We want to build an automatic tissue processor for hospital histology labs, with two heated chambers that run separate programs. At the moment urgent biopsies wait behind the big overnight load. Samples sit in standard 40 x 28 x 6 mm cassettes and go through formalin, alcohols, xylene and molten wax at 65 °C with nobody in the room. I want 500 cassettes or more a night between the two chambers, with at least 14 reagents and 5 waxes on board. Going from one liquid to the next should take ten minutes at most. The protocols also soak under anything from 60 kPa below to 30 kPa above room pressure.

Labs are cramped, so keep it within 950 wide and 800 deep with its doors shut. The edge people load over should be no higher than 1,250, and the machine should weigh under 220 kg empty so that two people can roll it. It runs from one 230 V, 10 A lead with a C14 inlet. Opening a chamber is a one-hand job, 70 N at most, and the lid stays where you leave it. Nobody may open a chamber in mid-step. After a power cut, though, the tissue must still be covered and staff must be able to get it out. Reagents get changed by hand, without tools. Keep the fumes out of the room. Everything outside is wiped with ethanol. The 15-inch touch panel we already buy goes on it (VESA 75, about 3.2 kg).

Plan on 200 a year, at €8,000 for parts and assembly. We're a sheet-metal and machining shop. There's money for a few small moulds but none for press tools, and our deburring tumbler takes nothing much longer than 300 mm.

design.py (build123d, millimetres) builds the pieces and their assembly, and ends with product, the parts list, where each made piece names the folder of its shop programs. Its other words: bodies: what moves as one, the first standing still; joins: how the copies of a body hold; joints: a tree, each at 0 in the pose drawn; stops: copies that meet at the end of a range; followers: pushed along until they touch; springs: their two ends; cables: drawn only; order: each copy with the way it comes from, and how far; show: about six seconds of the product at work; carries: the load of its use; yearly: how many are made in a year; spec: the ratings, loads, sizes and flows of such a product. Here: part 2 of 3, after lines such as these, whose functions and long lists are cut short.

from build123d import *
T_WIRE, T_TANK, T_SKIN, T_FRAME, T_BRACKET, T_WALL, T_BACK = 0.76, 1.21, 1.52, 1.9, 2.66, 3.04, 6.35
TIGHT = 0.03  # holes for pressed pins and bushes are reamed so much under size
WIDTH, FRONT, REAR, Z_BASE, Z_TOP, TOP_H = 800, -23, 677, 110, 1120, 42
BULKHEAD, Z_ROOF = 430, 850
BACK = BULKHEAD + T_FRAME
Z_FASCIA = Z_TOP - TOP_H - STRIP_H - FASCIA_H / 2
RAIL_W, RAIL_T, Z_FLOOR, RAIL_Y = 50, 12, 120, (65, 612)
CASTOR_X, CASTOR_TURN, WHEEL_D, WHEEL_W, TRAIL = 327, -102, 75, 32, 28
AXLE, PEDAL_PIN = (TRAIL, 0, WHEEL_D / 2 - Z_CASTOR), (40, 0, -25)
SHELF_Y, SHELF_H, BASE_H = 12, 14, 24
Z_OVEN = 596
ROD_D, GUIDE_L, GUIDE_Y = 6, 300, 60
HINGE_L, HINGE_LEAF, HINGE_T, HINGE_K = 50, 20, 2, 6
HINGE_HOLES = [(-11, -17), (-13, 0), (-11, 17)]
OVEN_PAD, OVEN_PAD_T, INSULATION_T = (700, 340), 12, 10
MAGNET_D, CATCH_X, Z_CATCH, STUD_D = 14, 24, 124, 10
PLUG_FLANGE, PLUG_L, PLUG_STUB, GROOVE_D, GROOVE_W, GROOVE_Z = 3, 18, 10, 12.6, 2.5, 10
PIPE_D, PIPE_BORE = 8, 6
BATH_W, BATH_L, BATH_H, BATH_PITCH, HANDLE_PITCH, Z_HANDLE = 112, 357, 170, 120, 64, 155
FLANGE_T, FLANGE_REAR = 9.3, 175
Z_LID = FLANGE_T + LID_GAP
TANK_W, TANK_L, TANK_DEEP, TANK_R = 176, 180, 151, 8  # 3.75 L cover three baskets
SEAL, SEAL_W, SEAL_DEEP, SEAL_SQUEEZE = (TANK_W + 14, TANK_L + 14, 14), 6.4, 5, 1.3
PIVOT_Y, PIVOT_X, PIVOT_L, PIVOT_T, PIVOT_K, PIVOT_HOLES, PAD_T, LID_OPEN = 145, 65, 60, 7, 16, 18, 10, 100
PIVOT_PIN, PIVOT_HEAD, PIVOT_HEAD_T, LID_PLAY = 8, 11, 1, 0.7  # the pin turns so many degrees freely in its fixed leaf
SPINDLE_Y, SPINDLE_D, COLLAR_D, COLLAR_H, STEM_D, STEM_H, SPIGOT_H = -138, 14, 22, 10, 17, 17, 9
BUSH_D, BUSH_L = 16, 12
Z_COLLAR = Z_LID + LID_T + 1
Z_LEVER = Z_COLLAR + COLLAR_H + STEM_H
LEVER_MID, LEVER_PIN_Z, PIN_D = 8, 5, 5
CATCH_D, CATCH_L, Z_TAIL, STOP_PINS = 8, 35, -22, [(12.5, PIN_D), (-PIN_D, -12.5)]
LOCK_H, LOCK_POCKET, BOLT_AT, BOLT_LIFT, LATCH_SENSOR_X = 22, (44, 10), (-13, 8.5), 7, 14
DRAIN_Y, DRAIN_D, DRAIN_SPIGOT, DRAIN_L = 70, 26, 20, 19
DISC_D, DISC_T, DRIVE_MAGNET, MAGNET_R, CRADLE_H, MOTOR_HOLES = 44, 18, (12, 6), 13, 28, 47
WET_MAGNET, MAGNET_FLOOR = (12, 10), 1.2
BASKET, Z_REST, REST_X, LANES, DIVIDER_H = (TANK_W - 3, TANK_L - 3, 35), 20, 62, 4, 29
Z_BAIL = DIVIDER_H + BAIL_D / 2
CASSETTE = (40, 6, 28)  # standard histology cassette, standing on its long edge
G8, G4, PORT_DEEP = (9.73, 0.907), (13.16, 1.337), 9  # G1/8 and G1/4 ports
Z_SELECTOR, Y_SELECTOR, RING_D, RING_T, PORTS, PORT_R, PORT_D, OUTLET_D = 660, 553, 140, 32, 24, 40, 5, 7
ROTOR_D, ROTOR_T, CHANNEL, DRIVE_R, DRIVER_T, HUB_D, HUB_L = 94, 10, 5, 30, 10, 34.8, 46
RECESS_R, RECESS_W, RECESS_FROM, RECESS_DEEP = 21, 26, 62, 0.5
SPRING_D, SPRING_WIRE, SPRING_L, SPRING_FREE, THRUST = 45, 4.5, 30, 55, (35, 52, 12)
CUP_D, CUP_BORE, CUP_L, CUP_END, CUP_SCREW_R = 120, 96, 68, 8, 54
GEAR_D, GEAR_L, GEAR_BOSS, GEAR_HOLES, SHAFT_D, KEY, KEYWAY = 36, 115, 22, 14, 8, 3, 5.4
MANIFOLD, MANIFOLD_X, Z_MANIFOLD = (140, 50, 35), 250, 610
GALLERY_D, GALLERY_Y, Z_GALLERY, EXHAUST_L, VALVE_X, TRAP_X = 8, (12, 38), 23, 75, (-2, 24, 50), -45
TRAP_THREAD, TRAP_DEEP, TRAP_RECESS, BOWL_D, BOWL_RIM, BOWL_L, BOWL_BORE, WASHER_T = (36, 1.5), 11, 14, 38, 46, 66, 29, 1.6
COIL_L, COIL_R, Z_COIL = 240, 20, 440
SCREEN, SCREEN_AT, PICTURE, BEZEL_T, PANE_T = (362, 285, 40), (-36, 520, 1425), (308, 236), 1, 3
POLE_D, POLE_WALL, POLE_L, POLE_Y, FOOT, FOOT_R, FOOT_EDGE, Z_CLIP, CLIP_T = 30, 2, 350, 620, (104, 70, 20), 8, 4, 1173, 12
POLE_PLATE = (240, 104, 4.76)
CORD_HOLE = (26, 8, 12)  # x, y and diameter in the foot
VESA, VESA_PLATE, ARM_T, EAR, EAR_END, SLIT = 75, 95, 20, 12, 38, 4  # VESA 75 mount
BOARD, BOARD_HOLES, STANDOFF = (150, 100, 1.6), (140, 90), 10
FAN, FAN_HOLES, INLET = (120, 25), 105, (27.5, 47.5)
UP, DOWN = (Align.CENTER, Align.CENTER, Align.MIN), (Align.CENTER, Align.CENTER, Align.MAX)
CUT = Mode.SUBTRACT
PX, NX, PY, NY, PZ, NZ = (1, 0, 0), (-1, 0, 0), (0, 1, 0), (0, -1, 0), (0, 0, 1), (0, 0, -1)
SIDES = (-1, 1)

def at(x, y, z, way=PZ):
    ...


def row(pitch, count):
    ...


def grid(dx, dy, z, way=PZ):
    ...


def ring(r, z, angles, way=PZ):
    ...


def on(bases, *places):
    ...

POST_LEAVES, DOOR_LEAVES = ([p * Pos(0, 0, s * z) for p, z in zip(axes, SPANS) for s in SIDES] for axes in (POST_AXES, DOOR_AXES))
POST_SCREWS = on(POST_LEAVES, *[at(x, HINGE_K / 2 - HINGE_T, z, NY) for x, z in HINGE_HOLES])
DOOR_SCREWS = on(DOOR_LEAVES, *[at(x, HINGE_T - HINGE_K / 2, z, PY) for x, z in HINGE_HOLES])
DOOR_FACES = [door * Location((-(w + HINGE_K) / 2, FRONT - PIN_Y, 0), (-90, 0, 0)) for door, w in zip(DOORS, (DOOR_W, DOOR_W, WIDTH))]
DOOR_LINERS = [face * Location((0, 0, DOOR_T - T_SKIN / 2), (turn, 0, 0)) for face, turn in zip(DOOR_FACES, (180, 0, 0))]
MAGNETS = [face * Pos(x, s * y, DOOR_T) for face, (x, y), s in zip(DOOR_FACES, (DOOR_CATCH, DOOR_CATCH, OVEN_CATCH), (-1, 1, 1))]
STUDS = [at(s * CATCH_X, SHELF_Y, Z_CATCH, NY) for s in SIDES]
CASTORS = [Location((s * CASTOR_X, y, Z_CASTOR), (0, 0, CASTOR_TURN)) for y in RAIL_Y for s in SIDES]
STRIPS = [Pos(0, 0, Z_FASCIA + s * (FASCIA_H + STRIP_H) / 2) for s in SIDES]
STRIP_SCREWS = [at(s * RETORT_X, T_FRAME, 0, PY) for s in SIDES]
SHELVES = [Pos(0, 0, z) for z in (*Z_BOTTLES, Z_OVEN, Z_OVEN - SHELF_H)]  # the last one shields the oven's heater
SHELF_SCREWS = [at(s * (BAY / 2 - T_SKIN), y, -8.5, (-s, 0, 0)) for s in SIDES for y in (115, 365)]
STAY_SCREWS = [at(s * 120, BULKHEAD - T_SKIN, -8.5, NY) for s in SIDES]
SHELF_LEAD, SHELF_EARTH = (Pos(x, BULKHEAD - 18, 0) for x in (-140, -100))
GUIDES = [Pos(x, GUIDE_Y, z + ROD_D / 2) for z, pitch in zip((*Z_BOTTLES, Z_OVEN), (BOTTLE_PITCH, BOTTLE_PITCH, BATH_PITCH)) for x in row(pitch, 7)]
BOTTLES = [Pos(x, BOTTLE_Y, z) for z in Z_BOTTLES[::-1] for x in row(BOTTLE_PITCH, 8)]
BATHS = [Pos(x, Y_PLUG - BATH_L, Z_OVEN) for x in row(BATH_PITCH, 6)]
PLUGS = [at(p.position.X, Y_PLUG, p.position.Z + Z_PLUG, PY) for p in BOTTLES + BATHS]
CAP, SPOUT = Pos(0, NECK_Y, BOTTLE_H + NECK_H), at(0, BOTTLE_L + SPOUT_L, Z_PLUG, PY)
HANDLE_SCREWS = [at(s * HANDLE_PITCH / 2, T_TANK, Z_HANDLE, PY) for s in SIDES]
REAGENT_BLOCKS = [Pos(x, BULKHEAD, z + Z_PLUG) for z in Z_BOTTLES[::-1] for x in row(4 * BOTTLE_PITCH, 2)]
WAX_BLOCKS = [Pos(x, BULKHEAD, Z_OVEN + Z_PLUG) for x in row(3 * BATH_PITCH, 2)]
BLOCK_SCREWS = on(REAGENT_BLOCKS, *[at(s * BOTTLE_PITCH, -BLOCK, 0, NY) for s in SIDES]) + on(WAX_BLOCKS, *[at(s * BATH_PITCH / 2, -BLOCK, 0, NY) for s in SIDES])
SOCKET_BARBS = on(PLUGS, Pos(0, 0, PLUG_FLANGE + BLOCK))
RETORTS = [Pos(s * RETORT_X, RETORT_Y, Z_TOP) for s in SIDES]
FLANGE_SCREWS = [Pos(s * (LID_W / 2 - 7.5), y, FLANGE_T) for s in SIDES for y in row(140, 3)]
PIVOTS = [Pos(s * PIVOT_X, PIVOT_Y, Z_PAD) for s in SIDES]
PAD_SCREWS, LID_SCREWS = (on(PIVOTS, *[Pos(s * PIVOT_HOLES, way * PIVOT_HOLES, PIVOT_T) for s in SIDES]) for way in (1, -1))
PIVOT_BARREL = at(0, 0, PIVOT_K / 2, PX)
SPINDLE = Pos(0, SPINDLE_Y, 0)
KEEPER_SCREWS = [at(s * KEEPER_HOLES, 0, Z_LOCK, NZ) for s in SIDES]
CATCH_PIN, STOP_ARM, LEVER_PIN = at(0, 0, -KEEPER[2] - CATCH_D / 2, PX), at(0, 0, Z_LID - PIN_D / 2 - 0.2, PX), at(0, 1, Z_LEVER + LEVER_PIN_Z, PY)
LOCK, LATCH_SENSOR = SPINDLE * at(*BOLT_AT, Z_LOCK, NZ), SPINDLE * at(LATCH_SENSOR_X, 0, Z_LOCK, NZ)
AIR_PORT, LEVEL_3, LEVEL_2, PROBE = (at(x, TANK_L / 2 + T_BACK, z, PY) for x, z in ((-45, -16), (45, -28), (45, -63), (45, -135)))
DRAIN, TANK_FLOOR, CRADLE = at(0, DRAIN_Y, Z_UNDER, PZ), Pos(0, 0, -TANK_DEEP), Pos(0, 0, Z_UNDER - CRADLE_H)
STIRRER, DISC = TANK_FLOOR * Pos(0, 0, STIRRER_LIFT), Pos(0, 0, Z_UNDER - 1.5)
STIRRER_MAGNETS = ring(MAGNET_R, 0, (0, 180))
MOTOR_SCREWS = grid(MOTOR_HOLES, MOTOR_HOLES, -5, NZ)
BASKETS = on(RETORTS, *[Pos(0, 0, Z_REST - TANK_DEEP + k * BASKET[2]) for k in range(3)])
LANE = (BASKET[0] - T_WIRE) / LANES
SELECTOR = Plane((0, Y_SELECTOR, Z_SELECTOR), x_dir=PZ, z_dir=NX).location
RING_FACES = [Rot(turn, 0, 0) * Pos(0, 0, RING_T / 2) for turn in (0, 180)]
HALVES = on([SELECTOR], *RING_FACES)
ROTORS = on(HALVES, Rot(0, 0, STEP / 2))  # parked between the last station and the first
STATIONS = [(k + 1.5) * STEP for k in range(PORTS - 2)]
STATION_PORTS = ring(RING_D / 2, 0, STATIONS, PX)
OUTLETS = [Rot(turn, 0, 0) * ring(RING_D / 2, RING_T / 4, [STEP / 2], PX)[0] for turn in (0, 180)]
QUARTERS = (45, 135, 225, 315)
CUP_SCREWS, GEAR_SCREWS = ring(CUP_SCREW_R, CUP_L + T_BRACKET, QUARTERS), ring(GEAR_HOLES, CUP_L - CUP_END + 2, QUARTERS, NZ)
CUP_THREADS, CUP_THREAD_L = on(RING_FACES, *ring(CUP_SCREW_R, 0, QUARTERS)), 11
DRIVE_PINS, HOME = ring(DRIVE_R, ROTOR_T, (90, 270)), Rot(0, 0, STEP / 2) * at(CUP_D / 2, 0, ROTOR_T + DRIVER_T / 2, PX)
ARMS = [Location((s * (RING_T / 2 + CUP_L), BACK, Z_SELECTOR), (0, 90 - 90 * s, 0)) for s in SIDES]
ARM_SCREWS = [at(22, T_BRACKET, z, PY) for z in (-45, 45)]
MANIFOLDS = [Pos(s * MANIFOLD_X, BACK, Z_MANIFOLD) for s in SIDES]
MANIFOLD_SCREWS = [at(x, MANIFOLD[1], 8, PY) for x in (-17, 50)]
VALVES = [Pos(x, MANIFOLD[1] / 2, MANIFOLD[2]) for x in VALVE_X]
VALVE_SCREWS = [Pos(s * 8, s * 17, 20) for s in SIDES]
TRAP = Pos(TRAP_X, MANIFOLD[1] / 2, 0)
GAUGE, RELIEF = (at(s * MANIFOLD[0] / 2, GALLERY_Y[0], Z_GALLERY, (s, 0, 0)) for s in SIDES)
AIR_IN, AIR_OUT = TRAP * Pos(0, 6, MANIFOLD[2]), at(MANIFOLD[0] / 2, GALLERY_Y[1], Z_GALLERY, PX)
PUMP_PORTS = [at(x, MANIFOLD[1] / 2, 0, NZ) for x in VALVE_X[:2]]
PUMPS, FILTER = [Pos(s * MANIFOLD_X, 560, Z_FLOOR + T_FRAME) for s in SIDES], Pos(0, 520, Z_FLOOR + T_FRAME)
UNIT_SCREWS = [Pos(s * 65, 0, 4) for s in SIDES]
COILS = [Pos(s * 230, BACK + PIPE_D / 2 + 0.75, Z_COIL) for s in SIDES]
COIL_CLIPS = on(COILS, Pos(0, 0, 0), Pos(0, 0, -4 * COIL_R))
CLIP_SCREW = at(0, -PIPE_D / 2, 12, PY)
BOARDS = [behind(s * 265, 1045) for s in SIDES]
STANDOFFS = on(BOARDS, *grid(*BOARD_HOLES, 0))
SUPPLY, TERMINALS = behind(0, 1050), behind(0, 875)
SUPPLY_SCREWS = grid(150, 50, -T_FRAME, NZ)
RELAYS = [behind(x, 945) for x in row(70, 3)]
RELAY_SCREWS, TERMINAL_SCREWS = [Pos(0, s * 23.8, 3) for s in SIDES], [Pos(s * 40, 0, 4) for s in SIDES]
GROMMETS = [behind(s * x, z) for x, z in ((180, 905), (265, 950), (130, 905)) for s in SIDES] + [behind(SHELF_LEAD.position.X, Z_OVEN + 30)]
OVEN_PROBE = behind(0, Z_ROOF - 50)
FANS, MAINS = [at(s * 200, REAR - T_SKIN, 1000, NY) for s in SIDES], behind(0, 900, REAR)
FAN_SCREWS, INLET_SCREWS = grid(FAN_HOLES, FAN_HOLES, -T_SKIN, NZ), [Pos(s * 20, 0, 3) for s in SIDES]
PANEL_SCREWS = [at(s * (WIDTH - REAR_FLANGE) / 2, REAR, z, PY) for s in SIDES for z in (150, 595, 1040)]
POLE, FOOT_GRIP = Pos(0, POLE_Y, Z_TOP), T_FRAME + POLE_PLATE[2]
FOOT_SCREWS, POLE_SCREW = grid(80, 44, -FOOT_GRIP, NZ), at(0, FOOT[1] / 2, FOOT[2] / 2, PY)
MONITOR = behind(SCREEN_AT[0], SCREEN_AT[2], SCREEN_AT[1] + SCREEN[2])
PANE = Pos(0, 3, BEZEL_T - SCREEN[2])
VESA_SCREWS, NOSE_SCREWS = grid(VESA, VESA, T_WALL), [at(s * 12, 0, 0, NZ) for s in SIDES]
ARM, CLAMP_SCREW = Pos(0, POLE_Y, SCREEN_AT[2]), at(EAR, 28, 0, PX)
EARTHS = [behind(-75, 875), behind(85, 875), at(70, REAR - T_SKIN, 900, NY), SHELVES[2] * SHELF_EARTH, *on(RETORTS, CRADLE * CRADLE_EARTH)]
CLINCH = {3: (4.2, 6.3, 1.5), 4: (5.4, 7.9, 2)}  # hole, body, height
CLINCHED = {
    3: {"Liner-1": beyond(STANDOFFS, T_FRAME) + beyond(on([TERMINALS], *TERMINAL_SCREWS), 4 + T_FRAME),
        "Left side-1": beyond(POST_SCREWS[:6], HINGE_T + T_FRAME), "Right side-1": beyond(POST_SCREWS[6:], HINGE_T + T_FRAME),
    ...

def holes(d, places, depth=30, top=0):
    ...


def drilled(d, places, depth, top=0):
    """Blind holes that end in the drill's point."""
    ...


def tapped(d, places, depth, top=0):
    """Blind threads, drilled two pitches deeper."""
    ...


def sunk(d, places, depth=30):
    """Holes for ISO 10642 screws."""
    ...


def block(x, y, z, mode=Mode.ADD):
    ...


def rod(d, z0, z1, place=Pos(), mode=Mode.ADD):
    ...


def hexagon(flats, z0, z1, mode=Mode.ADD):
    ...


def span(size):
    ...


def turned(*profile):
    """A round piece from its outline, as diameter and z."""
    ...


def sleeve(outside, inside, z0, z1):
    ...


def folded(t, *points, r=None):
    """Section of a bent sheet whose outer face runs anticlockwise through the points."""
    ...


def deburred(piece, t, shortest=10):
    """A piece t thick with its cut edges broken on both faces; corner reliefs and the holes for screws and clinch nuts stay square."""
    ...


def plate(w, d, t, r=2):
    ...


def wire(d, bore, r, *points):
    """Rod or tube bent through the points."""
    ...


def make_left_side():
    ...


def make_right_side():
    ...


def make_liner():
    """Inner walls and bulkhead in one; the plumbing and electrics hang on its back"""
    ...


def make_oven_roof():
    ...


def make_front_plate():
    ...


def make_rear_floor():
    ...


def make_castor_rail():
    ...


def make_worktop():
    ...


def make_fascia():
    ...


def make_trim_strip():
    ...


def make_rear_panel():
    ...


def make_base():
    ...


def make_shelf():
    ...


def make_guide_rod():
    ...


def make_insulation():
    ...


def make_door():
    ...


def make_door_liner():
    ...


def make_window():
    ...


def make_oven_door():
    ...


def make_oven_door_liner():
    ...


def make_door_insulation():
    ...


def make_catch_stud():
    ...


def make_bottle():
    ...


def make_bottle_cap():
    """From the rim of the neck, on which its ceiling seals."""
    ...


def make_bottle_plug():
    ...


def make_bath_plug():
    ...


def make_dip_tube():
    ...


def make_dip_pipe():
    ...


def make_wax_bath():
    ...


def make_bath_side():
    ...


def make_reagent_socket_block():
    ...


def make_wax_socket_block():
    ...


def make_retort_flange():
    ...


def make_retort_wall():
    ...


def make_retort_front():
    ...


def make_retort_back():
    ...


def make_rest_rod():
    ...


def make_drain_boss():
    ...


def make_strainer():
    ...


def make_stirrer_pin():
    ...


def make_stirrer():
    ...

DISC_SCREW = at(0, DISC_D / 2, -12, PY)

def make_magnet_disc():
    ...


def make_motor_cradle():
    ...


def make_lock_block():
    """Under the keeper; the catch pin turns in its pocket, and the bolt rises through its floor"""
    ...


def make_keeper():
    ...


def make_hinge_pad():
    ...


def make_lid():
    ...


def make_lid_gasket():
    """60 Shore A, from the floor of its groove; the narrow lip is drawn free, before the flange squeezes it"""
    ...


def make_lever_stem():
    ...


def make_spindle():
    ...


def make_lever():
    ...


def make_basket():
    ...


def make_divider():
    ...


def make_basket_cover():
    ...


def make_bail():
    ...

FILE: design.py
# Selector
def make_port_ring():
    with BuildPart() as port_ring:
        Cylinder(RING_D / 2, RING_T)
        holes(PORT_D, ring(PORT_R, RING_T / 2, STATIONS), RING_T)
        drilled(PORT_D, STATION_PORTS, RING_D / 2 - PORT_R)
        drilled(OUTLET_D, OUTLETS, RING_D / 2 - 2)
        tapped(G8[0], STATION_PORTS + OUTLETS, PORT_DEEP)
        drilled(OUTLET_D + 1, RING_FACES, 12)
        tapped(5, CUP_THREADS, CUP_THREAD_L)
    return port_ring.part


def recess():
    """Only the lands round the ports and the channel bear, at three times the liquid's pressure."""
    with BuildSketch() as outline:
        SlotArc(Edge.make_circle(RECESS_R, start_angle=RECESS_FROM, end_angle=360 - RECESS_FROM), RECESS_W)
    return outline.sketch


def make_selector_disc():
    with BuildPart() as rotor:
        Cylinder(ROTOR_D / 2, ROTOR_T, align=UP)
        with BuildSketch():  # joins one port to the middle
            SlotCenterPoint((PORT_R / 2, 0), (PORT_R, 0), CHANNEL)
        extrude(amount=CHANNEL, mode=CUT)
        extrude(recess(), RECESS_DEEP, PZ, mode=CUT)
        drilled(5.1, DRIVE_PINS, 6.5)
    return rotor.part


DRIVER_BORE = SHAFT_D + 0.1  # it floats on the shaft, so that the spring lays the disc flat
DRIVER = [(DRIVER_BORE, ROTOR_T + HUB_L), (HUB_D - 1, ROTOR_T + HUB_L), (HUB_D, ROTOR_T + HUB_L - 0.5), (HUB_D, ROTOR_T + DRIVER_T), (ROTOR_D, ROTOR_T + DRIVER_T), (ROTOR_D, ROTOR_T), (DRIVER_BORE, ROTOR_T)]
HOME_MARK = at(ROTOR_D / 2, 0, ROTOR_T + DRIVER_T / 2, PX)
CUP = [(CUP_BORE, 0), (CUP_D, 0), (CUP_D, CUP_L), (GEAR_BOSS + 0.1, CUP_L), (GEAR_BOSS + 0.1, CUP_L - CUP_END + 2), (THRUST[1] + 0.2, CUP_L - CUP_END + 2), (THRUST[1] + 0.2, CUP_L - CUP_END), (CUP_BORE, CUP_L - CUP_END)]


def make_driver():
    with BuildPart() as driver:
        add(turned(*DRIVER))
        block((0, KEYWAY), span(KEY + 0.1), (0, CUP_L), CUT)  # slides on the motor's key
        holes(5 - TIGHT, DRIVE_PINS, top=DRIVER_T)
        drilled(8, [HOME_MARK], 6)
    return driver.part


def make_selector_spring():
    return sleeve(SPRING_D, SPRING_D - 2 * SPRING_WIRE, 0, SPRING_L)


def make_selector_housing():
    with BuildPart() as cup:
        add(turned(*CUP))
        holes(5.5, CUP_SCREWS, 2 * CUP_L)
        holes(3.4, GEAR_SCREWS)
        holes(8, [HOME], 14)
    return cup.part


def make_selector_bracket():
    reach = Y_SELECTOR - BACK
    with BuildPart() as bracket:
        with BuildSketch():
            add(folded(T_BRACKET, (0, reach + 50), (0, 0), (36, 0)))
        extrude(amount=CUP_D / 2, both=True)
        axis = [at(T_BRACKET, reach, 0, PX)]
        holes(GEAR_D + 4, axis)
        holes(5.5, on(axis, *ring(CUP_SCREW_R, 0, QUARTERS)))
        holes(4.5, ARM_SCREWS)
    return bracket.part


# Air side
VALVE_PORTS = [valve * Pos(0, y - MANIFOLD[1] / 2, 0) for valve in VALVES for y in GALLERY_Y]
TRAP_OUTLET = at(TRAP_X, GALLERY_Y[0] + 2, TRAP_RECESS, NZ)


def make_manifold():
    """One gallery leads to the retort, one to the exhaust; the valves switch the pump's two ports between them"""
    (length, width, height) = MANIFOLD
    with BuildPart() as manifold:
        block(span(length), (0, width), (0, height))
        holes(GALLERY_D, [RELIEF], length)
        drilled(GALLERY_D, [AIR_OUT], EXHAUST_L)
        holes(3, VALVE_PORTS, height - Z_GALLERY)
        holes(4, PUMP_PORTS, height)
        holes(5, [AIR_IN], height)
        holes(5, [TRAP_OUTLET], Z_GALLERY - TRAP_RECESS)
        rod(TRAP_THREAD[0] - TRAP_THREAD[1], 0, TRAP_RECESS, TRAP, CUT)
        rod(TRAP_THREAD[0], 0, TRAP_DEEP, TRAP, CUT)
        tapped(G8[0], [GAUGE, RELIEF, AIR_OUT, AIR_IN, *PUMP_PORTS], PORT_DEEP)
        tapped(3, on(VALVES, *VALVE_SCREWS), 5.8, -20)
        holes(4.5, MANIFOLD_SCREWS, width)
    return manifold.part


BOWL = [(BOWL_BORE, 9.5), (TRAP_THREAD[0] - 2, 9.5), (TRAP_THREAD[0], 8.5), (TRAP_THREAD[0], 2.5), (TRAP_THREAD[0] - 2.5, 2.5), (TRAP_THREAD[0] - 2.5, 0), (BOWL_RIM, 0), (BOWL_RIM, -8), (BOWL_D, -8),
        (BOWL_D, -BOWL_L), (G8[0], -BOWL_L), (G8[0], 8 - BOWL_L), (BOWL_BORE, 8 - BOWL_L)]


def make_trap_bowl():
    return turned(*BOWL)


def make_condenser():
    straight = COIL_L / 2 - COIL_R
    with BuildPart() as coil:
        with BuildLine(Plane.XZ) as path:
            Line((COIL_L / 2, 0), (-straight, 0))
            TangentArc((-straight, 0), (-straight, -2 * COIL_R), tangent=(-1, 0))
            Line((-straight, -2 * COIL_R), (straight, -2 * COIL_R))
            TangentArc((straight, -2 * COIL_R), (straight, -4 * COIL_R), tangent=(1, 0))
            Line((straight, -4 * COIL_R), (-COIL_L / 2, -4 * COIL_R))
        with BuildSketch(Plane.YZ.offset(COIL_L / 2)):
            Circle(PIPE_D / 2)
            Circle(PIPE_BORE / 2, mode=CUT)
        sweep(path=path.wire())
    return coil.part


# Screen post and board
def make_pole():
    return sleeve(POLE_D, POLE_D - 2 * POLE_WALL, 0, POLE_L)


def make_pole_plate():
    """Stiffens the worktop under the foot"""
    with BuildPart() as backing:
        with Locations((0, 0, -FOOT_GRIP)):
            add(plate(*POLE_PLATE, 8))
        holes(5, FOOT_SCREWS)
        holes(CORD_HOLE[2] + 10, [Pos(*CORD_HOLE[:2])])
    return backing.part


def make_pole_foot():
    with BuildPart() as foot:
        add(plate(*FOOT, FOOT_R))
        fillet(foot.edges().group_by(Axis.Z)[-1], FOOT_EDGE)
        holes(POLE_D + 0.1, [Pos(0, 0, FOOT[2])])
        holes(CORD_HOLE[2], [Pos(*CORD_HOLE[:2], FOOT[2])])
        tapped(4, FOOT_SCREWS, 11, -FOOT_GRIP)
        holes(8, [POLE_SCREW], FOOT[1] / 2)
    return foot.part


def arm_outline():
    x, y = SCREEN_AT[0], SCREEN_AT[1] + SCREEN[2] + T_WALL - POLE_Y
    with BuildSketch() as outline:
        Polygon((x - 20, y), (x + 20, y), (24, -16), (24, 18), (EAR, 18), (EAR, EAR_END), (-EAR, EAR_END), (-EAR, 18), (-24, 18), (x - 20, y + 20), align=None)
        fillet(outline.vertices(), 5.5)
    return outline.sketch


def make_screen_arm():
    """A slit collar on the pole, with a nose for the VESA plate"""
    with BuildPart() as arm:
        extrude(arm_outline(), ARM_T / 2, both=True)
        rod(POLE_D + 0.04, *span(ARM_T), mode=CUT)
        block(span(SLIT), (0, EAR_END), span(ARM_T), CUT)
        holes(6, [CLAMP_SCREW])
        holes(6.6, [CLAMP_SCREW], EAR)
        tapped(4, on([ARM.inverse() * MONITOR], *NOSE_SCREWS), 11, -T_WALL)
    return arm.part


def make_vesa_plate():
    with BuildPart() as vesa:
        add(plate(VESA_PLATE, VESA_PLATE, T_WALL, 8))
        holes(4.5, VESA_SCREWS)
        sunk(4, NOSE_SCREWS)
    return vesa.part


def make_cable_clip():
    with BuildPart() as clip:
        with BuildSketch():
            Circle(POLE_D / 2 + 3)
            with Locations((21, 0)):
                RectangleRounded(18, 22, 4)
            Circle(POLE_D / 2 - 0.04, mode=CUT)
            with Locations((22.5, 0)):
                RectangleRounded(9, 16, 3, mode=CUT)
            with Locations((-8, -14)):  # springs on over the pole
                Rectangle(24, 24, rotation=60, mode=CUT)
        extrude(amount=CLIP_T)
    return clip.part


def make_control_board():
    with BuildPart() as board:
        Box(*BOARD, align=UP)
        holes(3.2, grid(*BOARD_HOLES, BOARD[2]))
    return board.part


# Bought parts
def make_screw(kind, d, length):
    head = {"button": [(1.9 * d, 0), (1.9 * d, 0.1 * d), (1.5 * d, 0.38 * d), (0.8 * d, 0.55 * d), (0, 0.55 * d)], "cap": [(1.5 * d + 1, 0), (1.5 * d + 1, d), (0, d)],
            "sunk": [(2.24 * d, 0), (0, 0)], "set": [(0, 0)]}[kind]
    top = head[-1][1]
    with BuildPart() as screw:
        add(turned((0, -length), (d, -length), (d, -0.62 * d if kind == "sunk" else 0), *head))
        hexagon(0.6 * d, top - 0.35 * d, top, CUT)
    return screw.part


def make_dowel(d, length):
    return sleeve(d, 0, 0, length)


def make_nut(d, flats, height):
    with BuildPart() as nut:
        hexagon(flats, 0, height)
        holes(d, [Pos(0, 0, height)])
    return nut.part


def make_clinch_nut(d):
    shank, body, height = CLINCH[d]
    return turned((d, -0.9), (shank, -0.9), (shank, 0), (body, 0), (body, height), (d, height))


def make_hinge_leaf(side):
    """Pin along z; side 1 lies on the post, side -1 on the door."""
    back = side * HINGE_K / 2
    faces = sorted((back, back - side * HINGE_T))
    with BuildPart() as leaf:
        block((-HINGE_LEAF, -HINGE_K / 2 - 0.2), faces, span(HINGE_L))
        for z in row(HINGE_L / 5, 5)[side < 0::2]:
            ends = z - HINGE_L / 10 + 0.05, z + HINGE_L / 10 - 0.05
            block((-HINGE_K, 0), faces, ends)
            rod(HINGE_K, *ends)
        rod(3 if side > 0 else 3.06, *span(HINGE_L - 0.1), mode=Mode.ADD if side > 0 else CUT)
        sunk(3, [at(x, back - side * HINGE_T, z, (0, -side, 0)) for x, z in HINGE_HOLES])
    return leaf.part


def make_lid_hinge_leaf(side):
    """Pin along x; side 1 lies on the pad, side -1 on the lid."""
    ends = (-PIVOT_L / 2, 7.2) if side > 0 else (7.4, PIVOT_L / 2)
    with BuildPart() as leaf:
        block(span(PIVOT_L), sorted((side * (PIVOT_K / 2 + 0.3), side * PIVOT_L / 2)), (0, PIVOT_T))
        block(ends, sorted((0, side * PIVOT_K)), (0, PIVOT_T))
        rod(PIVOT_K, *ends, PIVOT_BARREL)
        rod(PIVOT_PIN, *span(PIVOT_L), PIVOT_BARREL, CUT)
        sunk(6, [Pos(s * PIVOT_HOLES, side * PIVOT_HOLES, PIVOT_T) for s in SIDES])
    return leaf.part


def make_lid_hinge_pin():
    """The moving leaf grips it by friction"""
    with BuildPart() as pin:
        rod(PIVOT_PIN, *span(PIVOT_L), PIVOT_BARREL)
        for end in (-PIVOT_L / 2 - PIVOT_HEAD_T, PIVOT_L / 2):
            rod(PIVOT_HEAD, end, end + PIVOT_HEAD_T, PIVOT_BARREL)
    return pin.part


def make_door_magnet():
    with BuildPart() as magnet:
        Cylinder(MAGNET_D / 2, HINGE_K, align=UP)
        sunk(3, [Pos(0, 0, HINGE_K - 0.5)])
        holes(6.8, [Pos(0, 0, HINGE_K)], 0.5)
    return magnet.part


def make_castor_head():
    with BuildPart() as head:
        add(turned((0, 15), (12, 15), (12, -8), (38, -8), (46, -11), (46, -14), (12, -14), (12, -22.4), (17, -22.4), (17, -25), (0, -25)))
        hexagon(19, -8, 0)
    return head.part


def make_castor_fork():
    inside = WHEEL_W / 2 + 2
    with BuildPart() as fork:
        rod(48, -22.2, -14.2)
        with BuildSketch(Plane.XZ.offset(inside), Plane.XZ.offset(-inside - 2.5)) as leg:
            Polygon((-17, -20), (-4, -50), (TRAIL - 6, AXLE[2] - 12), (TRAIL + 14, AXLE[2] - 6), (47, -19), align=None)
            fillet(leg.vertices(), 5)
        extrude(amount=2.5)
        rod(8, *span(2 * inside), at(*AXLE, PY))
        rod(4, *span(2 * inside), at(*PEDAL_PIN, PY))
        for s in SIDES:
            rod(13, inside, inside + 7, at(*AXLE, (0, s, 0)))
        holes(12.2, [Pos()])
    return fork.part


def make_castor_wheel():
    with BuildPart() as wheel:
        Cylinder(WHEEL_D / 2, WHEEL_W)
        fillet(wheel.edges().filter_by(GeomType.CIRCLE), 6)
        holes(52, [at(0, 0, s * WHEEL_W / 2, (0, 0, s)) for s in SIDES], 3)
        Cylinder(9, WHEEL_W + 3.6)
        Cylinder(4.1, 2 * WHEEL_W, mode=CUT)
    return at(*AXLE, PY) * wheel.part


def make_castor_pedal():
    with BuildPart() as pedal:
        with BuildSketch(Plane.XZ):
            Polygon((35, -21), (35, -29), (52, -32), (60, -43), (64, -34), (54, -25), (46, -21), align=None)
        extrude(amount=WHEEL_W / 2 + 1.8, both=True)
        with BuildSketch(Plane.XZ):
            Polygon((52, -23), (52, -27), (78, -42), (82, -42), (82, -38), align=None)
        extrude(amount=20, both=True)
        rod(4.1, -20, 20, at(*PEDAL_PIN, PY), CUT)
    return pedal.part


def make_o_ring():
    with BuildPart() as o_ring:
        Torus(GROOVE_D / 2 + 1, 1)
    return o_ring.part


def make_bath_handle():
    with BuildPart() as handle:
        add(wire(12, 0, 10, *[(s * HANDLE_PITCH / 2, y, Z_HANDLE) for s, y in ((-1, 0), (-1, -28), (1, -28), (1, 0))]))
        holes(4, HANDLE_SCREWS, 12)
    return handle.part


def screwed_in(flats, body, length, bore=0, tip=0):
    """A fitting or sensor on a G1/8 thread, with a hexagon, a round body and a tip beyond the thread."""
    with BuildPart() as unit:
        rod(G8[0], -7, 0)
        hexagon(flats, 0, 6)
        rod(body, 6, length)
        if tip:
            rod(5, -7 - tip, -7)
        if bore:
            rod(bore, -7, length, mode=CUT)
    return unit.part


BARB_L = 22


def make_barb():
    return screwed_in(11, 7, BARB_L, 5)


def make_proximity_switch(reach):
    with BuildPart() as switch:
        rod(8, -reach, 32 - reach)
        hexagon(13, 0, 4)
    return switch.part


def make_lock_body():
    return turned((8.1, -12), (12, -12), (12, 0), (22, 0), (22, 36), (0, 36), (0, 30), (11, 30), (11, 26 - BOLT_LIFT), (8.1, 26 - BOLT_LIFT))


def make_lock_bolt():
    return turned((0, -12), (8, -12), (8, 26), (10.8, 26), (10.8, 30), (0, 30))


def make_liquid_valve():
    with BuildPart() as valve:
        add(turned((0, 9), (G4[0], 9), (G4[0], 0), (32, 0), (32, -26), (34, -26), (34, -62), (0, -62)))
        rod(7, 0, 36, at(0, 0, -13, PY))
        rod(5, -13, 9, mode=CUT)
        rod(5, 0, 36, at(0, 0, -13, PY), CUT)
    return valve.part


def make_air_valve():
    with BuildPart() as valve:
        Box(24, 44, 20, align=UP)
        rod(22, 20, 52)
        holes(3.4, VALVE_SCREWS)
    return valve.part


def make_stirrer_motor():
    with BuildPart() as motor:
        Box(57, 57, 5, align=DOWN)
        rod(54, -50, -5)
        holes(4.5, MOTOR_SCREWS)
        holes(SHAFT_D + 0.1, [Pos()], 10)
    return motor.part


def make_stirrer_shaft():
    with BuildPart() as shaft:
        rod(SHAFT_D, -10, 22)
        block((-4, 4), (3.5, 4), (6, 22), CUT)
    return shaft.part


def make_gear_motor():
    with BuildPart() as motor:
        add(turned((SHAFT_D + 0.1, -2), (GEAR_BOSS, -2), (GEAR_BOSS, 0), (GEAR_D, 0), (GEAR_D, GEAR_L), (0, GEAR_L), (0, 10), (12.2, 10), (12.2, 5.9), (SHAFT_D + 0.1, 5.9)))
        holes(3, ring(GEAR_HOLES, 0, QUARTERS, NZ), 8)
    return motor.part


def make_gear_shaft():
    with BuildPart() as shaft:
        rod(SHAFT_D, -27, 10)
        rod(12, 6, 10)
        block((0, SHAFT_D / 2 + 1.2), span(KEY), (-26, -10))
    return shaft.part


def make_pump():
    with BuildPart() as pump:
        Box(150, 70, 4, align=UP)
        block((-50, 5), (-30, 30), (4, 90))
        rod(50, 5, 52, at(0, 0, 40, PX))
        for x in (-36, -10):
            rod(7, 90, 108, Pos(x, 0, 0))
        holes(4.5, UNIT_SCREWS)
    return pump.part


def make_carbon_filter():
    with BuildPart() as canister:
        Box(150, 100, 4, align=UP)
        rod(100, 4, 110)
        for s in SIDES:
            rod(7, 110, 128, Pos(s * 30, 0, 0))
        rod(20, 110, 120, Pos(0, 25, 0))
        holes(4.5, UNIT_SCREWS)
    return canister.part


def make_pipe_clip():
    with BuildPart() as clip:
        rod(PIPE_D + 1.5, -6, 6, at(0, 0, 0, PX))
        block((-6, 6), (-PIPE_D / 2 - 0.75, -PIPE_D / 2), (0, 18))
        rod(PIPE_D, -6, 6, at(0, 0, 0, PX), CUT)
        holes(4.5, [CLIP_SCREW])
    return clip.part


def make_grommet(hole, bore, sheet):
    return turned((bore, 2), (hole + 4, 2), (hole + 4, 0), (hole, 0), (hole, -sheet), (hole + 2.4, -sheet), (hole + 1, -sheet - 2), (bore, -sheet - 2))


def make_standoff():
    with BuildPart() as standoff:
        hexagon(5.5, 0, STANDOFF)
        rod(3, -6, 0)
        holes(3, [Pos(0, 0, STANDOFF)], 7)
    return standoff.part


def make_power_supply():
    with BuildPart() as supply:
        block((-107.5, 90), span(115), (0, 30))
        block((90, 107.5), (-45, 45), (0, 17))
        holes(4, SUPPLY_SCREWS, 4 + T_FRAME)
    return supply.part


def make_relay():
    with BuildPart() as relay:
        Box(45, 60, 23, align=UP)
        holes(11, RELAY_SCREWS, 20, 20)
        holes(4.5, RELAY_SCREWS)
    return relay.part


def make_terminal_strip():
    with BuildPart() as strip:
        Box(90, 22, 4, align=UP)
        Box(66, 22, 16, align=UP)
        holes(3.4, TERMINAL_SCREWS)
    return strip.part


def make_ring_terminal():
    with BuildPart() as terminal:
        add(sleeve(8, 4.3, 0, 1))
        block((3, 8), span(3), (0, 1))
        rod(3.6, 7, 14, at(0, 0, 1.8, PX))
    return terminal.part


def make_inlet():
    with BuildPart() as inlet:
        add(plate(50, 52, 3, 6))
        Box(INLET[0] - 0.4, INLET[1] - 0.4, 24, align=DOWN)
        block(span(24), (-21, -5), (-14, 3), CUT)  # IEC 60320 C14
        block(span(18), (8, 20), (3, 6))
        sunk(3, INLET_SCREWS)
    return inlet.part


def make_fan_frame():
    with BuildPart() as frame:
        add(plate(FAN[0], FAN[0], FAN[1], 6))
        rod(FAN[0] - 4, 0, FAN[1], mode=CUT)
        Box(FAN[0], 5, 3, align=UP)
        rod(42, 0, 3)
        rod(4, 3, 20)
        for d in range(16, FAN[0], 16):  # finger guard
            add(sleeve(d, d - 3, FAN[1], FAN[1] + 1.5))
        block(span(FAN[0]), span(3), (FAN[1], FAN[1] + 1.5))
        holes(4, FAN_SCREWS, 12)
    return frame.part


def make_fan_rotor():
    with BuildPart() as rotor:
        rod(42, 3.2, FAN[1] - 1)
        with Locations(*on(ring(37, 14, [k * 360 / 7 for k in range(7)]), Rot(55, 0, 0))):
            Box(38, 1.5, 28)
        rod(4.1, 3, 20.2, mode=CUT)
    return rotor.part


def make_screen_housing():
    """From its back, which carries the VESA threads."""
    with BuildPart() as housing:
        with Locations((0, 0, -SCREEN[2])):
            add(plate(*SCREEN, 14))
        fillet(housing.edges().group_by(Axis.Z)[-1], 10)
        with Locations((0, 0, -SCREEN[2])):
            add(plate(SCREEN[0] - 6, SCREEN[1] - 6, BEZEL_T, 11), mode=CUT)
        with Locations(PANE):
            Box(PICTURE[0] + 14, PICTURE[1] + 14, PANE_T, align=UP, mode=CUT)
        holes(4, VESA_SCREWS, 8 + T_WALL)
    return housing.part


def make_screen_bezel():
    with BuildPart() as bezel:
        add(plate(SCREEN[0] - 6, SCREEN[1] - 6, BEZEL_T, 11))
        with Locations((0, PANE.position.Y)):
            Box(*PICTURE, 10, mode=CUT)
    return bezel.part


def make_pole_cap():
    ribs = POLE_D - 2 * POLE_WALL + 0.5  # drawn free, before the tube squeezes them
    return turned((0, 1.5), (POLE_D - 2, 1.5), (POLE_D, 0.5), (POLE_D, 0), (ribs, 0), (ribs, -12), (ribs - 3, -12), (ribs - 3, 0), (0, 0))


def make_slab(w, d, t):
    with BuildPart() as slab:
        Box(w, d, t, align=UP)
    return slab.part


def make_cassette():
    with BuildPart() as cassette:
        with BuildSketch(Plane.XY):
            (w, t, h) = CASSETTE
            Polygon((-w / 2, -t / 2), (w / 2, -t / 2), (w / 2, t / 2), (t - w / 2, t / 2), align=None)
        extrude(amount=h)
    return cassette.part


def copies(piece, places):
    return [place * piece for place in places]


BAILS, CASSETTES = on(BASKETS, Pos(0, 0, Z_BAIL)), on(BASKETS[2:3], *[Pos(x, 0, T_WIRE) for x in row(LANE, LANES)])
RETORT_MATS = [Location((s * (TANK_W / 2 + T_WALL), 0, -80), (0, 90 * s, 0)) for s in SIDES] + [Plane((0, -TANK_L / 2 - T_WALL, -80), x_dir=PZ, z_dir=NY).location]
CUFFS = SOCKET_BARBS[16:] + on([SELECTOR], *OUTLETS)
FERRITE = Location((29, POLE_Y - 4, Z_CLIP + 28), (0, 20, 0))

if __name__ == "__main__":
    button_m4, sunk_m3, barb = make_screw("button", 4, 8), make_screw("sunk", 3, 6), make_barb()
    assembly = Compound(children=[
        Location() * deburred(make_left_side(), T_FRAME),  # Left side-1
        Location() * deburred(make_right_side(), T_FRAME),  # Right side-1
        Location() * deburred(make_liner(), T_FRAME),  # Liner-1
        Location((0, BULKHEAD / 2, Z_ROOF), (180, 0, 0)) * make_oven_roof(),  # Oven roof-1
        Location() * make_front_plate(),  # Front plate-1
        Location() * make_rear_floor(),  # Rear floor-1
        *copies(deburred(make_castor_rail(), RAIL_T), [Pos(0, y, Z_FLOOR) for y in RAIL_Y]),  # Castor rail
        Location() * deburred(make_worktop(), T_FRAME),  # Worktop-1
        Location((0, FRONT, Z_FASCIA), (-90, 0, 0)) * deburred(make_fascia(), T_SKIN),  # Fascia-1
        *copies(make_trim_strip(), STRIPS),  # Trim strip
        *copies(make_screw("button", 4, 10), on(STRIPS, *STRIP_SCREWS)),  # Strip screw
        Location() * deburred(make_rear_panel(), T_SKIN),  # Rear panel-1
        *copies(button_m4, PANEL_SCREWS),  # Panel screw
        *copies(make_clinch_nut(3), sum(CLINCHED[3].values(), [])),  # M3 clinch nut
        *copies(make_clinch_nut(4), sum(CLINCHED[4].values(), [])),  # M4 clinch nut
        *copies(make_castor_head(), CASTORS),  # Castor head
        *copies(make_castor_fork(), CASTORS),  # Castor fork
        *copies(make_castor_wheel(), CASTORS),  # Castor wheel
        *copies(make_castor_pedal(), CASTORS),  # Castor pedal
        SHELVES[0] * deburred(make_base(), T_SKIN, BASE_H),  # Base-1
        *copies(deburred(make_shelf(), T_SKIN, SHELF_H), SHELVES[1:]),  # Shelf
        *copies(button_m4, on(SHELVES, *SHELF_SCREWS)),  # Shelf screw
        *copies(button_m4, on(SHELVES[1:], *STAY_SCREWS)),  # Stay screw
        *copies(make_guide_rod(), on(GUIDES, Rot(-90, 0, 0))),  # Guide rod
        *copies(make_catch_stud(), STUDS),  # Catch stud
        *copies(make_nut(4, 7, 3.2), on(STUDS, at(0, 0, -T_SKIN, NZ))),  # Stud nut
        *copies(make_insulation(), [Pos(0, BULKHEAD / 2, z) for z in (Z_OVEN - SHELF_H, Z_ROOF - T_FRAME - INSULATION_T)]),  # Insulation
        Pos(0, BULKHEAD / 2, Z_OVEN - T_SKIN - 1.5) * make_slab(700, 330, 1.5),  # Oven heater mat-1
        OVEN_PROBE * make_proximity_switch(20),  # Oven temperature probe-1
        OVEN_PROBE * at(0, 0, -T_FRAME, NZ) * make_nut(8, 13, 4),  # Probe nut-1
        *copies(deburred(make_door(), T_SKIN), DOOR_FACES[:2]),  # Door
        *copies(deburred(make_door_liner(), T_SKIN), DOOR_LINERS[:2]),  # Door liner
        *copies(make_window(), on(DOOR_FACES[:2], Pos(0, 0, T_SKIN))),  # Window
        DOOR_FACES[2] * deburred(make_oven_door(), T_SKIN),  # Oven door-1
        DOOR_LINERS[2] * deburred(make_oven_door_liner(), T_SKIN),  # Oven door liner-1
        DOOR_FACES[2] * Pos(0, 0, T_SKIN) * make_door_insulation(),  # Door insulation-1
        *copies(make_hinge_leaf(1), POST_LEAVES),  # Hinge post leaf
        *copies(make_hinge_leaf(-1), DOOR_LEAVES),  # Hinge door leaf
        *copies(sunk_m3, POST_SCREWS),  # Post screw
        *copies(sunk_m3, DOOR_SCREWS),  # Door screw
        *copies(make_door_magnet(), MAGNETS),  # Door magnet
        *copies(make_screw("sunk", 3, 10), on(MAGNETS, Pos(0, 0, HINGE_K - 0.5))),  # Magnet screw
        *copies(make_bottle(), BOTTLES),  # Bottle
        *copies(make_bottle_cap(), on(BOTTLES, CAP)),  # Bottle cap
        *copies(make_bottle_plug(), PLUGS[:16]),  # Bottle plug
        *copies(make_dip_tube(), [Pos(p.position) for p in PLUGS[:16]]),  # Dip tube
        *copies(make_o_ring(), on(PLUGS, Pos(0, 0, GROOVE_Z + GROOVE_W / 2))),  # O-ring

        *copies(make_wax_bath(), BATHS),  # Wax bath
        *copies(make_bath_side(), on(BATHS, *[Plane((s * BATH_W / 2, BATH_L / 2, BATH_H / 2), x_dir=PY, z_dir=(-s, 0, 0)).location for s in SIDES])),  # Bath side
        *copies(make_bath_plug(), PLUGS[16:]),  # Bath plug
        *copies(make_dip_pipe(), [Pos(p.position) for p in PLUGS[16:]]),  # Dip pipe
        *copies(make_bath_handle(), BATHS),  # Bath handle
        *copies(button_m4, on(BATHS, *HANDLE_SCREWS)),  # Handle screw
        *copies(make_reagent_socket_block(), REAGENT_BLOCKS),  # Reagent socket block
        *copies(make_wax_socket_block(), WAX_BLOCKS),  # Wax socket block
        *copies(make_screw("cap", 4, 35), BLOCK_SCREWS),  # Block screw
        *copies(barb, SOCKET_BARBS),  # Socket barb
        *copies(deburred(make_retort_flange(), FLANGE_T), RETORTS),  # Retort flange
        *copies(make_retort_wall(), RETORTS),  # Retort wall
        *copies(make_retort_front(), RETORTS),  # Retort front
        *copies(make_retort_back(), RETORTS),  # Retort back
        *copies(make_rest_rod(), on(RETORTS, *[at(s * REST_X, 0, Z_REST - TANK_DEEP - ROD_D / 2, PY) for s in SIDES])),  # Rest rod
        *copies(make_drain_boss(), on(RETORTS, DRAIN)),  # Drain boss
        *copies(sleeve(DRAIN_D + 4, DRAIN_D, 1 - DRAIN_L, -2), on(RETORTS, DRAIN)),  # Drain heater
        *copies(make_strainer(), on(RETORTS, DRAIN * Pos(0, 0, T_WALL))),  # Strainer
        *copies(make_liquid_valve(), on(RETORTS, DRAIN * Pos(0, 0, -DRAIN_L))),  # Liquid valve
        *copies(make_screw("sunk", 4, 16), on(RETORTS, *FLANGE_SCREWS)),  # Flange screw
        *copies(make_slab(110, 170, 1.5), on(RETORTS, *RETORT_MATS)),  # Retort heater mat
        *copies(barb, on(RETORTS, AIR_PORT)),  # Retort barb
        *copies(screwed_in(13, 12, 24, tip=0.5), on(RETORTS, LEVEL_3, LEVEL_2)),  # Level sensor
        *copies(screwed_in(13, 8, 24, tip=15), on(RETORTS, PROBE)),  # Temperature probe
        *copies(make_stirrer_pin(), on(RETORTS, TANK_FLOOR)),  # Stirrer pin
        *copies(make_stirrer(), on(RETORTS, STIRRER)),  # Stirrer
        *copies(make_dowel(*WET_MAGNET), on(on(RETORTS, STIRRER * Pos(0, 0, MAGNET_FLOOR)), *STIRRER_MAGNETS)),  # Stirrer magnet
        *copies(make_motor_cradle(), on(RETORTS, CRADLE)),  # Motor cradle
        *copies(make_stirrer_motor(), on(RETORTS, CRADLE)),  # Stirrer motor
        *copies(make_stirrer_shaft(), on(RETORTS, CRADLE)),  # Stirrer motor shaft
        *copies(make_screw("cap", 4, 10), on(on(RETORTS, CRADLE), *MOTOR_SCREWS)),  # Motor screw
        *copies(make_magnet_disc(), on(RETORTS, DISC)),  # Magnet disc
        *copies(make_dowel(*DRIVE_MAGNET), on(on(RETORTS, DISC * Pos(0, 0, -DRIVE_MAGNET[1])), *STIRRER_MAGNETS)),  # Drive magnet
        *copies(make_screw("set", 4, 10), on(RETORTS, DISC * DISC_SCREW * Pos(0, 0, 13.5 - DISC_D / 2))),  # Disc set screw
        *copies(make_keeper(), on(RETORTS, SPINDLE)),  # Keeper
        *copies(make_screw("cap", 5, 40), on(on(RETORTS, SPINDLE), *KEEPER_SCREWS)),  # Keeper screw
        *copies(make_lock_block(), RETORTS),  # Lock block
        *copies(make_lock_body(), on(RETORTS, LOCK)),  # Lock solenoid
        *copies(make_lock_bolt(), on(RETORTS, LOCK)),  # Lock bolt
        *copies(make_proximity_switch(12), on(RETORTS, LATCH_SENSOR)),  # Latch sensor
        *copies(make_hinge_pad(), on(RETORTS, *PIVOTS)),  # Hinge pad
        *copies(make_lid_hinge_leaf(1), on(RETORTS, *PIVOTS)),  # Torque hinge fixed leaf
        *copies(make_lid_hinge_leaf(-1), on(RETORTS, *PIVOTS)),  # Torque hinge moving leaf
        *copies(make_lid_hinge_pin(), on(RETORTS, *PIVOTS)),  # Torque hinge pin
        *copies(make_screw("sunk", 6, 25), on(RETORTS, *PAD_SCREWS)),  # Pad screw
        *copies(make_screw("sunk", 6, 14), on(RETORTS, *LID_SCREWS)),  # Lid screw
        *copies(make_lid(), RETORTS),  # Lid
        *copies(make_lid_gasket(), on(RETORTS, Pos(0, 0, Z_LID + SEAL_DEEP))),  # Lid gasket
        *copies(turned((SPINDLE_D, 0), (22, 0), (22, -1), (BUSH_D, -1), (BUSH_D, -BUSH_L), (SPINDLE_D, -BUSH_L)), on(RETORTS, SPINDLE * Pos(0, 0, Z_COLLAR))),  # Spindle bush
        *copies(make_dowel(PIN_D, 16), on(RETORTS, *[SPINDLE * Pos(x, y, Z_LID - 5) for x, y in STOP_PINS])),  # Stop pin
        *copies(make_spindle(), on(RETORTS, SPINDLE)),  # Spindle
        *copies(make_lever_stem(), on(RETORTS, SPINDLE * Pos(0, 0, Z_COLLAR))),  # Lever stem
        *copies(make_lever(), on(RETORTS, SPINDLE * Pos(0, 0, Z_LEVER))),  # Lever
        *copies(make_dowel(PIN_D, 24), on(RETORTS, SPINDLE * LEVER_PIN * Pos(0, 0, -12))),  # Lever pin
        *copies(make_dowel(PIN_D, 32), on(RETORTS, SPINDLE * STOP_ARM * Pos(0, 0, -16))),  # Cross pin
        *copies(make_dowel(CATCH_D, CATCH_L), on(RETORTS, SPINDLE * CATCH_PIN * Pos(0, 0, -CATCH_L / 2))),  # Catch pin
        *copies(make_basket(), BASKETS),  # Basket
        *copies(make_divider(), on(BASKETS, *[Pos(x, 0, 0) for x in row(LANE, LANES - 1)])),  # Divider
        *copies(make_basket_cover(), on(BASKETS[2::3], Pos(0, 0, BASKET[2]))),  # Basket cover
        *copies(make_bail(), BAILS),  # Bail
        *copies(make_cassette(), CASSETTES),  # Cassette
        SELECTOR * make_port_ring(),  # Port ring-1
        *copies(barb, on([SELECTOR], *STATION_PORTS, *OUTLETS)),  # Selector barb
        *copies(sleeve(12, 7, 8, BARB_L), CUFFS),  # Heated hose cuff
        *copies(make_selector_disc(), ROTORS),  # Selector disc
        *copies(make_driver(), ROTORS),  # Driver
        *copies(make_dowel(5, 14), on(ROTORS, *on(DRIVE_PINS, Pos(0, 0, -6)))),  # Drive pin
        *copies(make_selector_spring(), on(HALVES, Pos(0, 0, ROTOR_T + DRIVER_T))),  # Selector spring
        *copies(sleeve(THRUST[1], THRUST[0], -THRUST[2], -4), on(HALVES, Pos(0, 0, CUP_L - CUP_END + 2))),  # Thrust bearing shaft washer
        *copies(sleeve(THRUST[1], THRUST[0] + 2, -4, 0), on(HALVES, Pos(0, 0, CUP_L - CUP_END + 2))),  # Thrust bearing housing washer
        *copies(make_selector_housing(), HALVES),  # Selector housing
        *copies(sleeve(CUP_D + 4, CUP_D, 28, 56), HALVES),  # Band heater
        *copies(make_proximity_switch(12.3), on(HALVES, HOME)),  # Home sensor
        *copies(make_gear_motor(), on(HALVES, Pos(0, 0, CUP_L))),  # Selector motor
        *copies(make_gear_shaft(), on(ROTORS, Pos(0, 0, CUP_L))),  # Selector motor shaft
        *copies(make_screw("cap", 3, 12), on(HALVES, *GEAR_SCREWS)),  # Gearbox screw
        *copies(make_selector_bracket(), ARMS),  # Selector bracket
        *copies(make_screw("cap", 5, 80), on(HALVES, *CUP_SCREWS)),  # Housing screw
        *copies(button_m4, on(ARMS, *ARM_SCREWS)),  # Bracket screw
        *copies(make_manifold(), MANIFOLDS),  # Manifold
        *copies(make_screw("cap", 4, 55), on(MANIFOLDS, *MANIFOLD_SCREWS)),  # Manifold screw
        *copies(make_air_valve(), on(MANIFOLDS, *VALVES[:2])),  # Air valve
        *copies(make_air_valve(), on(MANIFOLDS, VALVES[2])),  # Vent valve
        *copies(make_screw("cap", 3, 25), on(on(MANIFOLDS, *VALVES), *VALVE_SCREWS)),  # Valve screw
        *copies(barb, on(MANIFOLDS, AIR_IN, AIR_OUT, *PUMP_PORTS)),  # Manifold barb
        *copies(screwed_in(17, 16, 40), on(MANIFOLDS, GAUGE)),  # Pressure transducer
        *copies(screwed_in(14, 13, 30), on(MANIFOLDS, RELIEF)),  # Relief valve
        *copies(make_trap_bowl(), on(MANIFOLDS, TRAP * Pos(0, 0, -WASHER_T))),  # Trap bowl
        *copies(sleeve(BOWL_RIM - 1, TRAP_THREAD[0] + 0.2, -WASHER_T - 0.2, 0.2), on(MANIFOLDS, TRAP)),  # Trap washer
        *copies(screwed_in(13, 12, 24, tip=4), on(MANIFOLDS, TRAP * at(0, 0, -WASHER_T - BOWL_L, NZ))),  # Overflow sensor
        *copies(make_pump(), PUMPS),  # Air pump
        FILTER * make_carbon_filter(),  # Carbon filter-1
        *copies(button_m4, on(PUMPS + [FILTER], *UNIT_SCREWS)),  # Floor screw
        *copies(make_condenser(), COILS),  # Condenser
        *copies(make_pipe_clip(), COIL_CLIPS),  # Pipe clip
        *copies(button_m4, on(COIL_CLIPS, CLIP_SCREW)),  # Clip screw
        *copies(make_grommet(30, 24, T_FRAME), GROMMETS),  # Grommet
        SHELVES[2] * SHELF_LEAD * make_grommet(10, 7, T_SKIN),  # Lead grommet-1
        *copies(make_control_board(), on(BOARDS, Pos(0, 0, STANDOFF))),  # Control board
        *copies(make_standoff(), STANDOFFS),  # Standoff
        *copies(make_screw("button", 3, 6), on(STANDOFFS, Pos(0, 0, STANDOFF + BOARD[2]))),  # Board screw
        SUPPLY * make_power_supply(),  # Power supply-1
        *copies(make_screw("button", 4, 5), on([SUPPLY], *SUPPLY_SCREWS)),  # Supply screw
        *copies(make_relay(), RELAYS),  # Solid state relay
        *copies(button_m4, on(RELAYS, *RELAY_SCREWS)),  # Relay screw
        TERMINALS * make_terminal_strip(),  # Terminal strip-1
        *copies(make_screw("button", 3, 8), on([TERMINALS], *TERMINAL_SCREWS)),  # Terminal screw
        *copies(make_ring_terminal(), EARTHS),  # Earth ring terminal
        *copies(sleeve(8, 4.3, 1, 1.5), EARTHS),  # Earth lock washer
        *copies(make_screw("button", 4, 6), on(EARTHS, Pos(0, 0, 1.5))),  # Earth screw
        MAINS * make_inlet(),  # Mains inlet-1
        *copies(make_screw("sunk", 3, 8), on([MAINS], *INLET_SCREWS)),  # Inlet screw
        *copies(make_fan_frame(), FANS),  # Fan frame
        *copies(make_fan_rotor(), FANS),  # Fan rotor
        *copies(make_screw("button", 4, 10), on(FANS, *FAN_SCREWS)),  # Fan screw
        POLE * make_pole(),  # Pole-1
        POLE * Pos(0, 0, POLE_L) * make_pole_cap(),  # Pole cap-1
        POLE * make_pole_plate(),  # Pole plate-1
        POLE * make_pole_foot(),  # Pole foot-1
        *copies(make_screw("button", 4, 16), on([POLE], *FOOT_SCREWS)),  # Foot screw
        POLE * POLE_SCREW * Pos(0, 0, (POLE_D - FOOT[1]) / 2 + 16) * make_screw("set", 8, 16),  # Pole set screw-1
        Pos(0, POLE_Y, Z_CLIP) * make_cable_clip(),  # Cable clip-1
        FERRITE * turned((4, -8), (11, -8), (14, -5), (14, 5), (11, 8), (4, 8)),  # Ferrite-1
        ARM * make_screen_arm(),  # Screen arm-1
        ARM * CLAMP_SCREW * make_screw("cap", 6, 25),  # Clamp screw-1
        MONITOR * make_vesa_plate(),  # VESA plate-1
        *copies(make_screw("sunk", 4, 12), on([MONITOR], *NOSE_SCREWS)),  # Arm screw
        *copies(button_m4, on([MONITOR], *VESA_SCREWS)),  # VESA screw
        MONITOR * make_screen_housing(),  # Screen housing-1
        MONITOR * Pos(0, 0, -SCREEN[2]) * make_screen_bezel(),  # Screen bezel-1
        MONITOR * PANE * make_slab(PICTURE[0] + 10, PICTURE[1] + 10, PANE_T),  # Screen display-1
    ])


# The product. Its two retorts, and all that serves them, count from the left.
def of(k, *items):
    """The copies in the k-th set; an item is a name, or a name and how many a set has."""
    items = [(item, 1) if isinstance(item, str) else item for item in items]
    return [f"{name}-{(k - 1) * count + i + 1}" for name, count in items for i in range(count)]


def joined(how, sets, host, *items):
    return [[copy, f"{host}-{k}", how] for k in range(1, sets + 1) for copy in of(k, *items)]


def spot(place, x=0, y=0, z=0):
    return [round(v, 3) for v in (place * Pos(x, y, z)).position]


def way(place, direction=PZ):
    return [round(b - a, 3) for a, b in zip(place.position, (place * Pos(*direction)).position)]


def put(names, direction=None, travel=40):
    return [{"put": names, **({"from": direction, "travel": travel} if direction else {})}]


def fit(k, name, places, travel=30, *then):
    """Steps that drive the k-th set of screws or fittings, each along its own axis; then: their way in, from there outward."""
    lots = {}
    for copy, place in zip(of(k, (name, len(places))), places):
        lots.setdefault(tuple(way(place)), []).append(copy)
    return [{"put": names, "path": [[travel * v for v in direction], *then]} for direction, names in lots.items()]
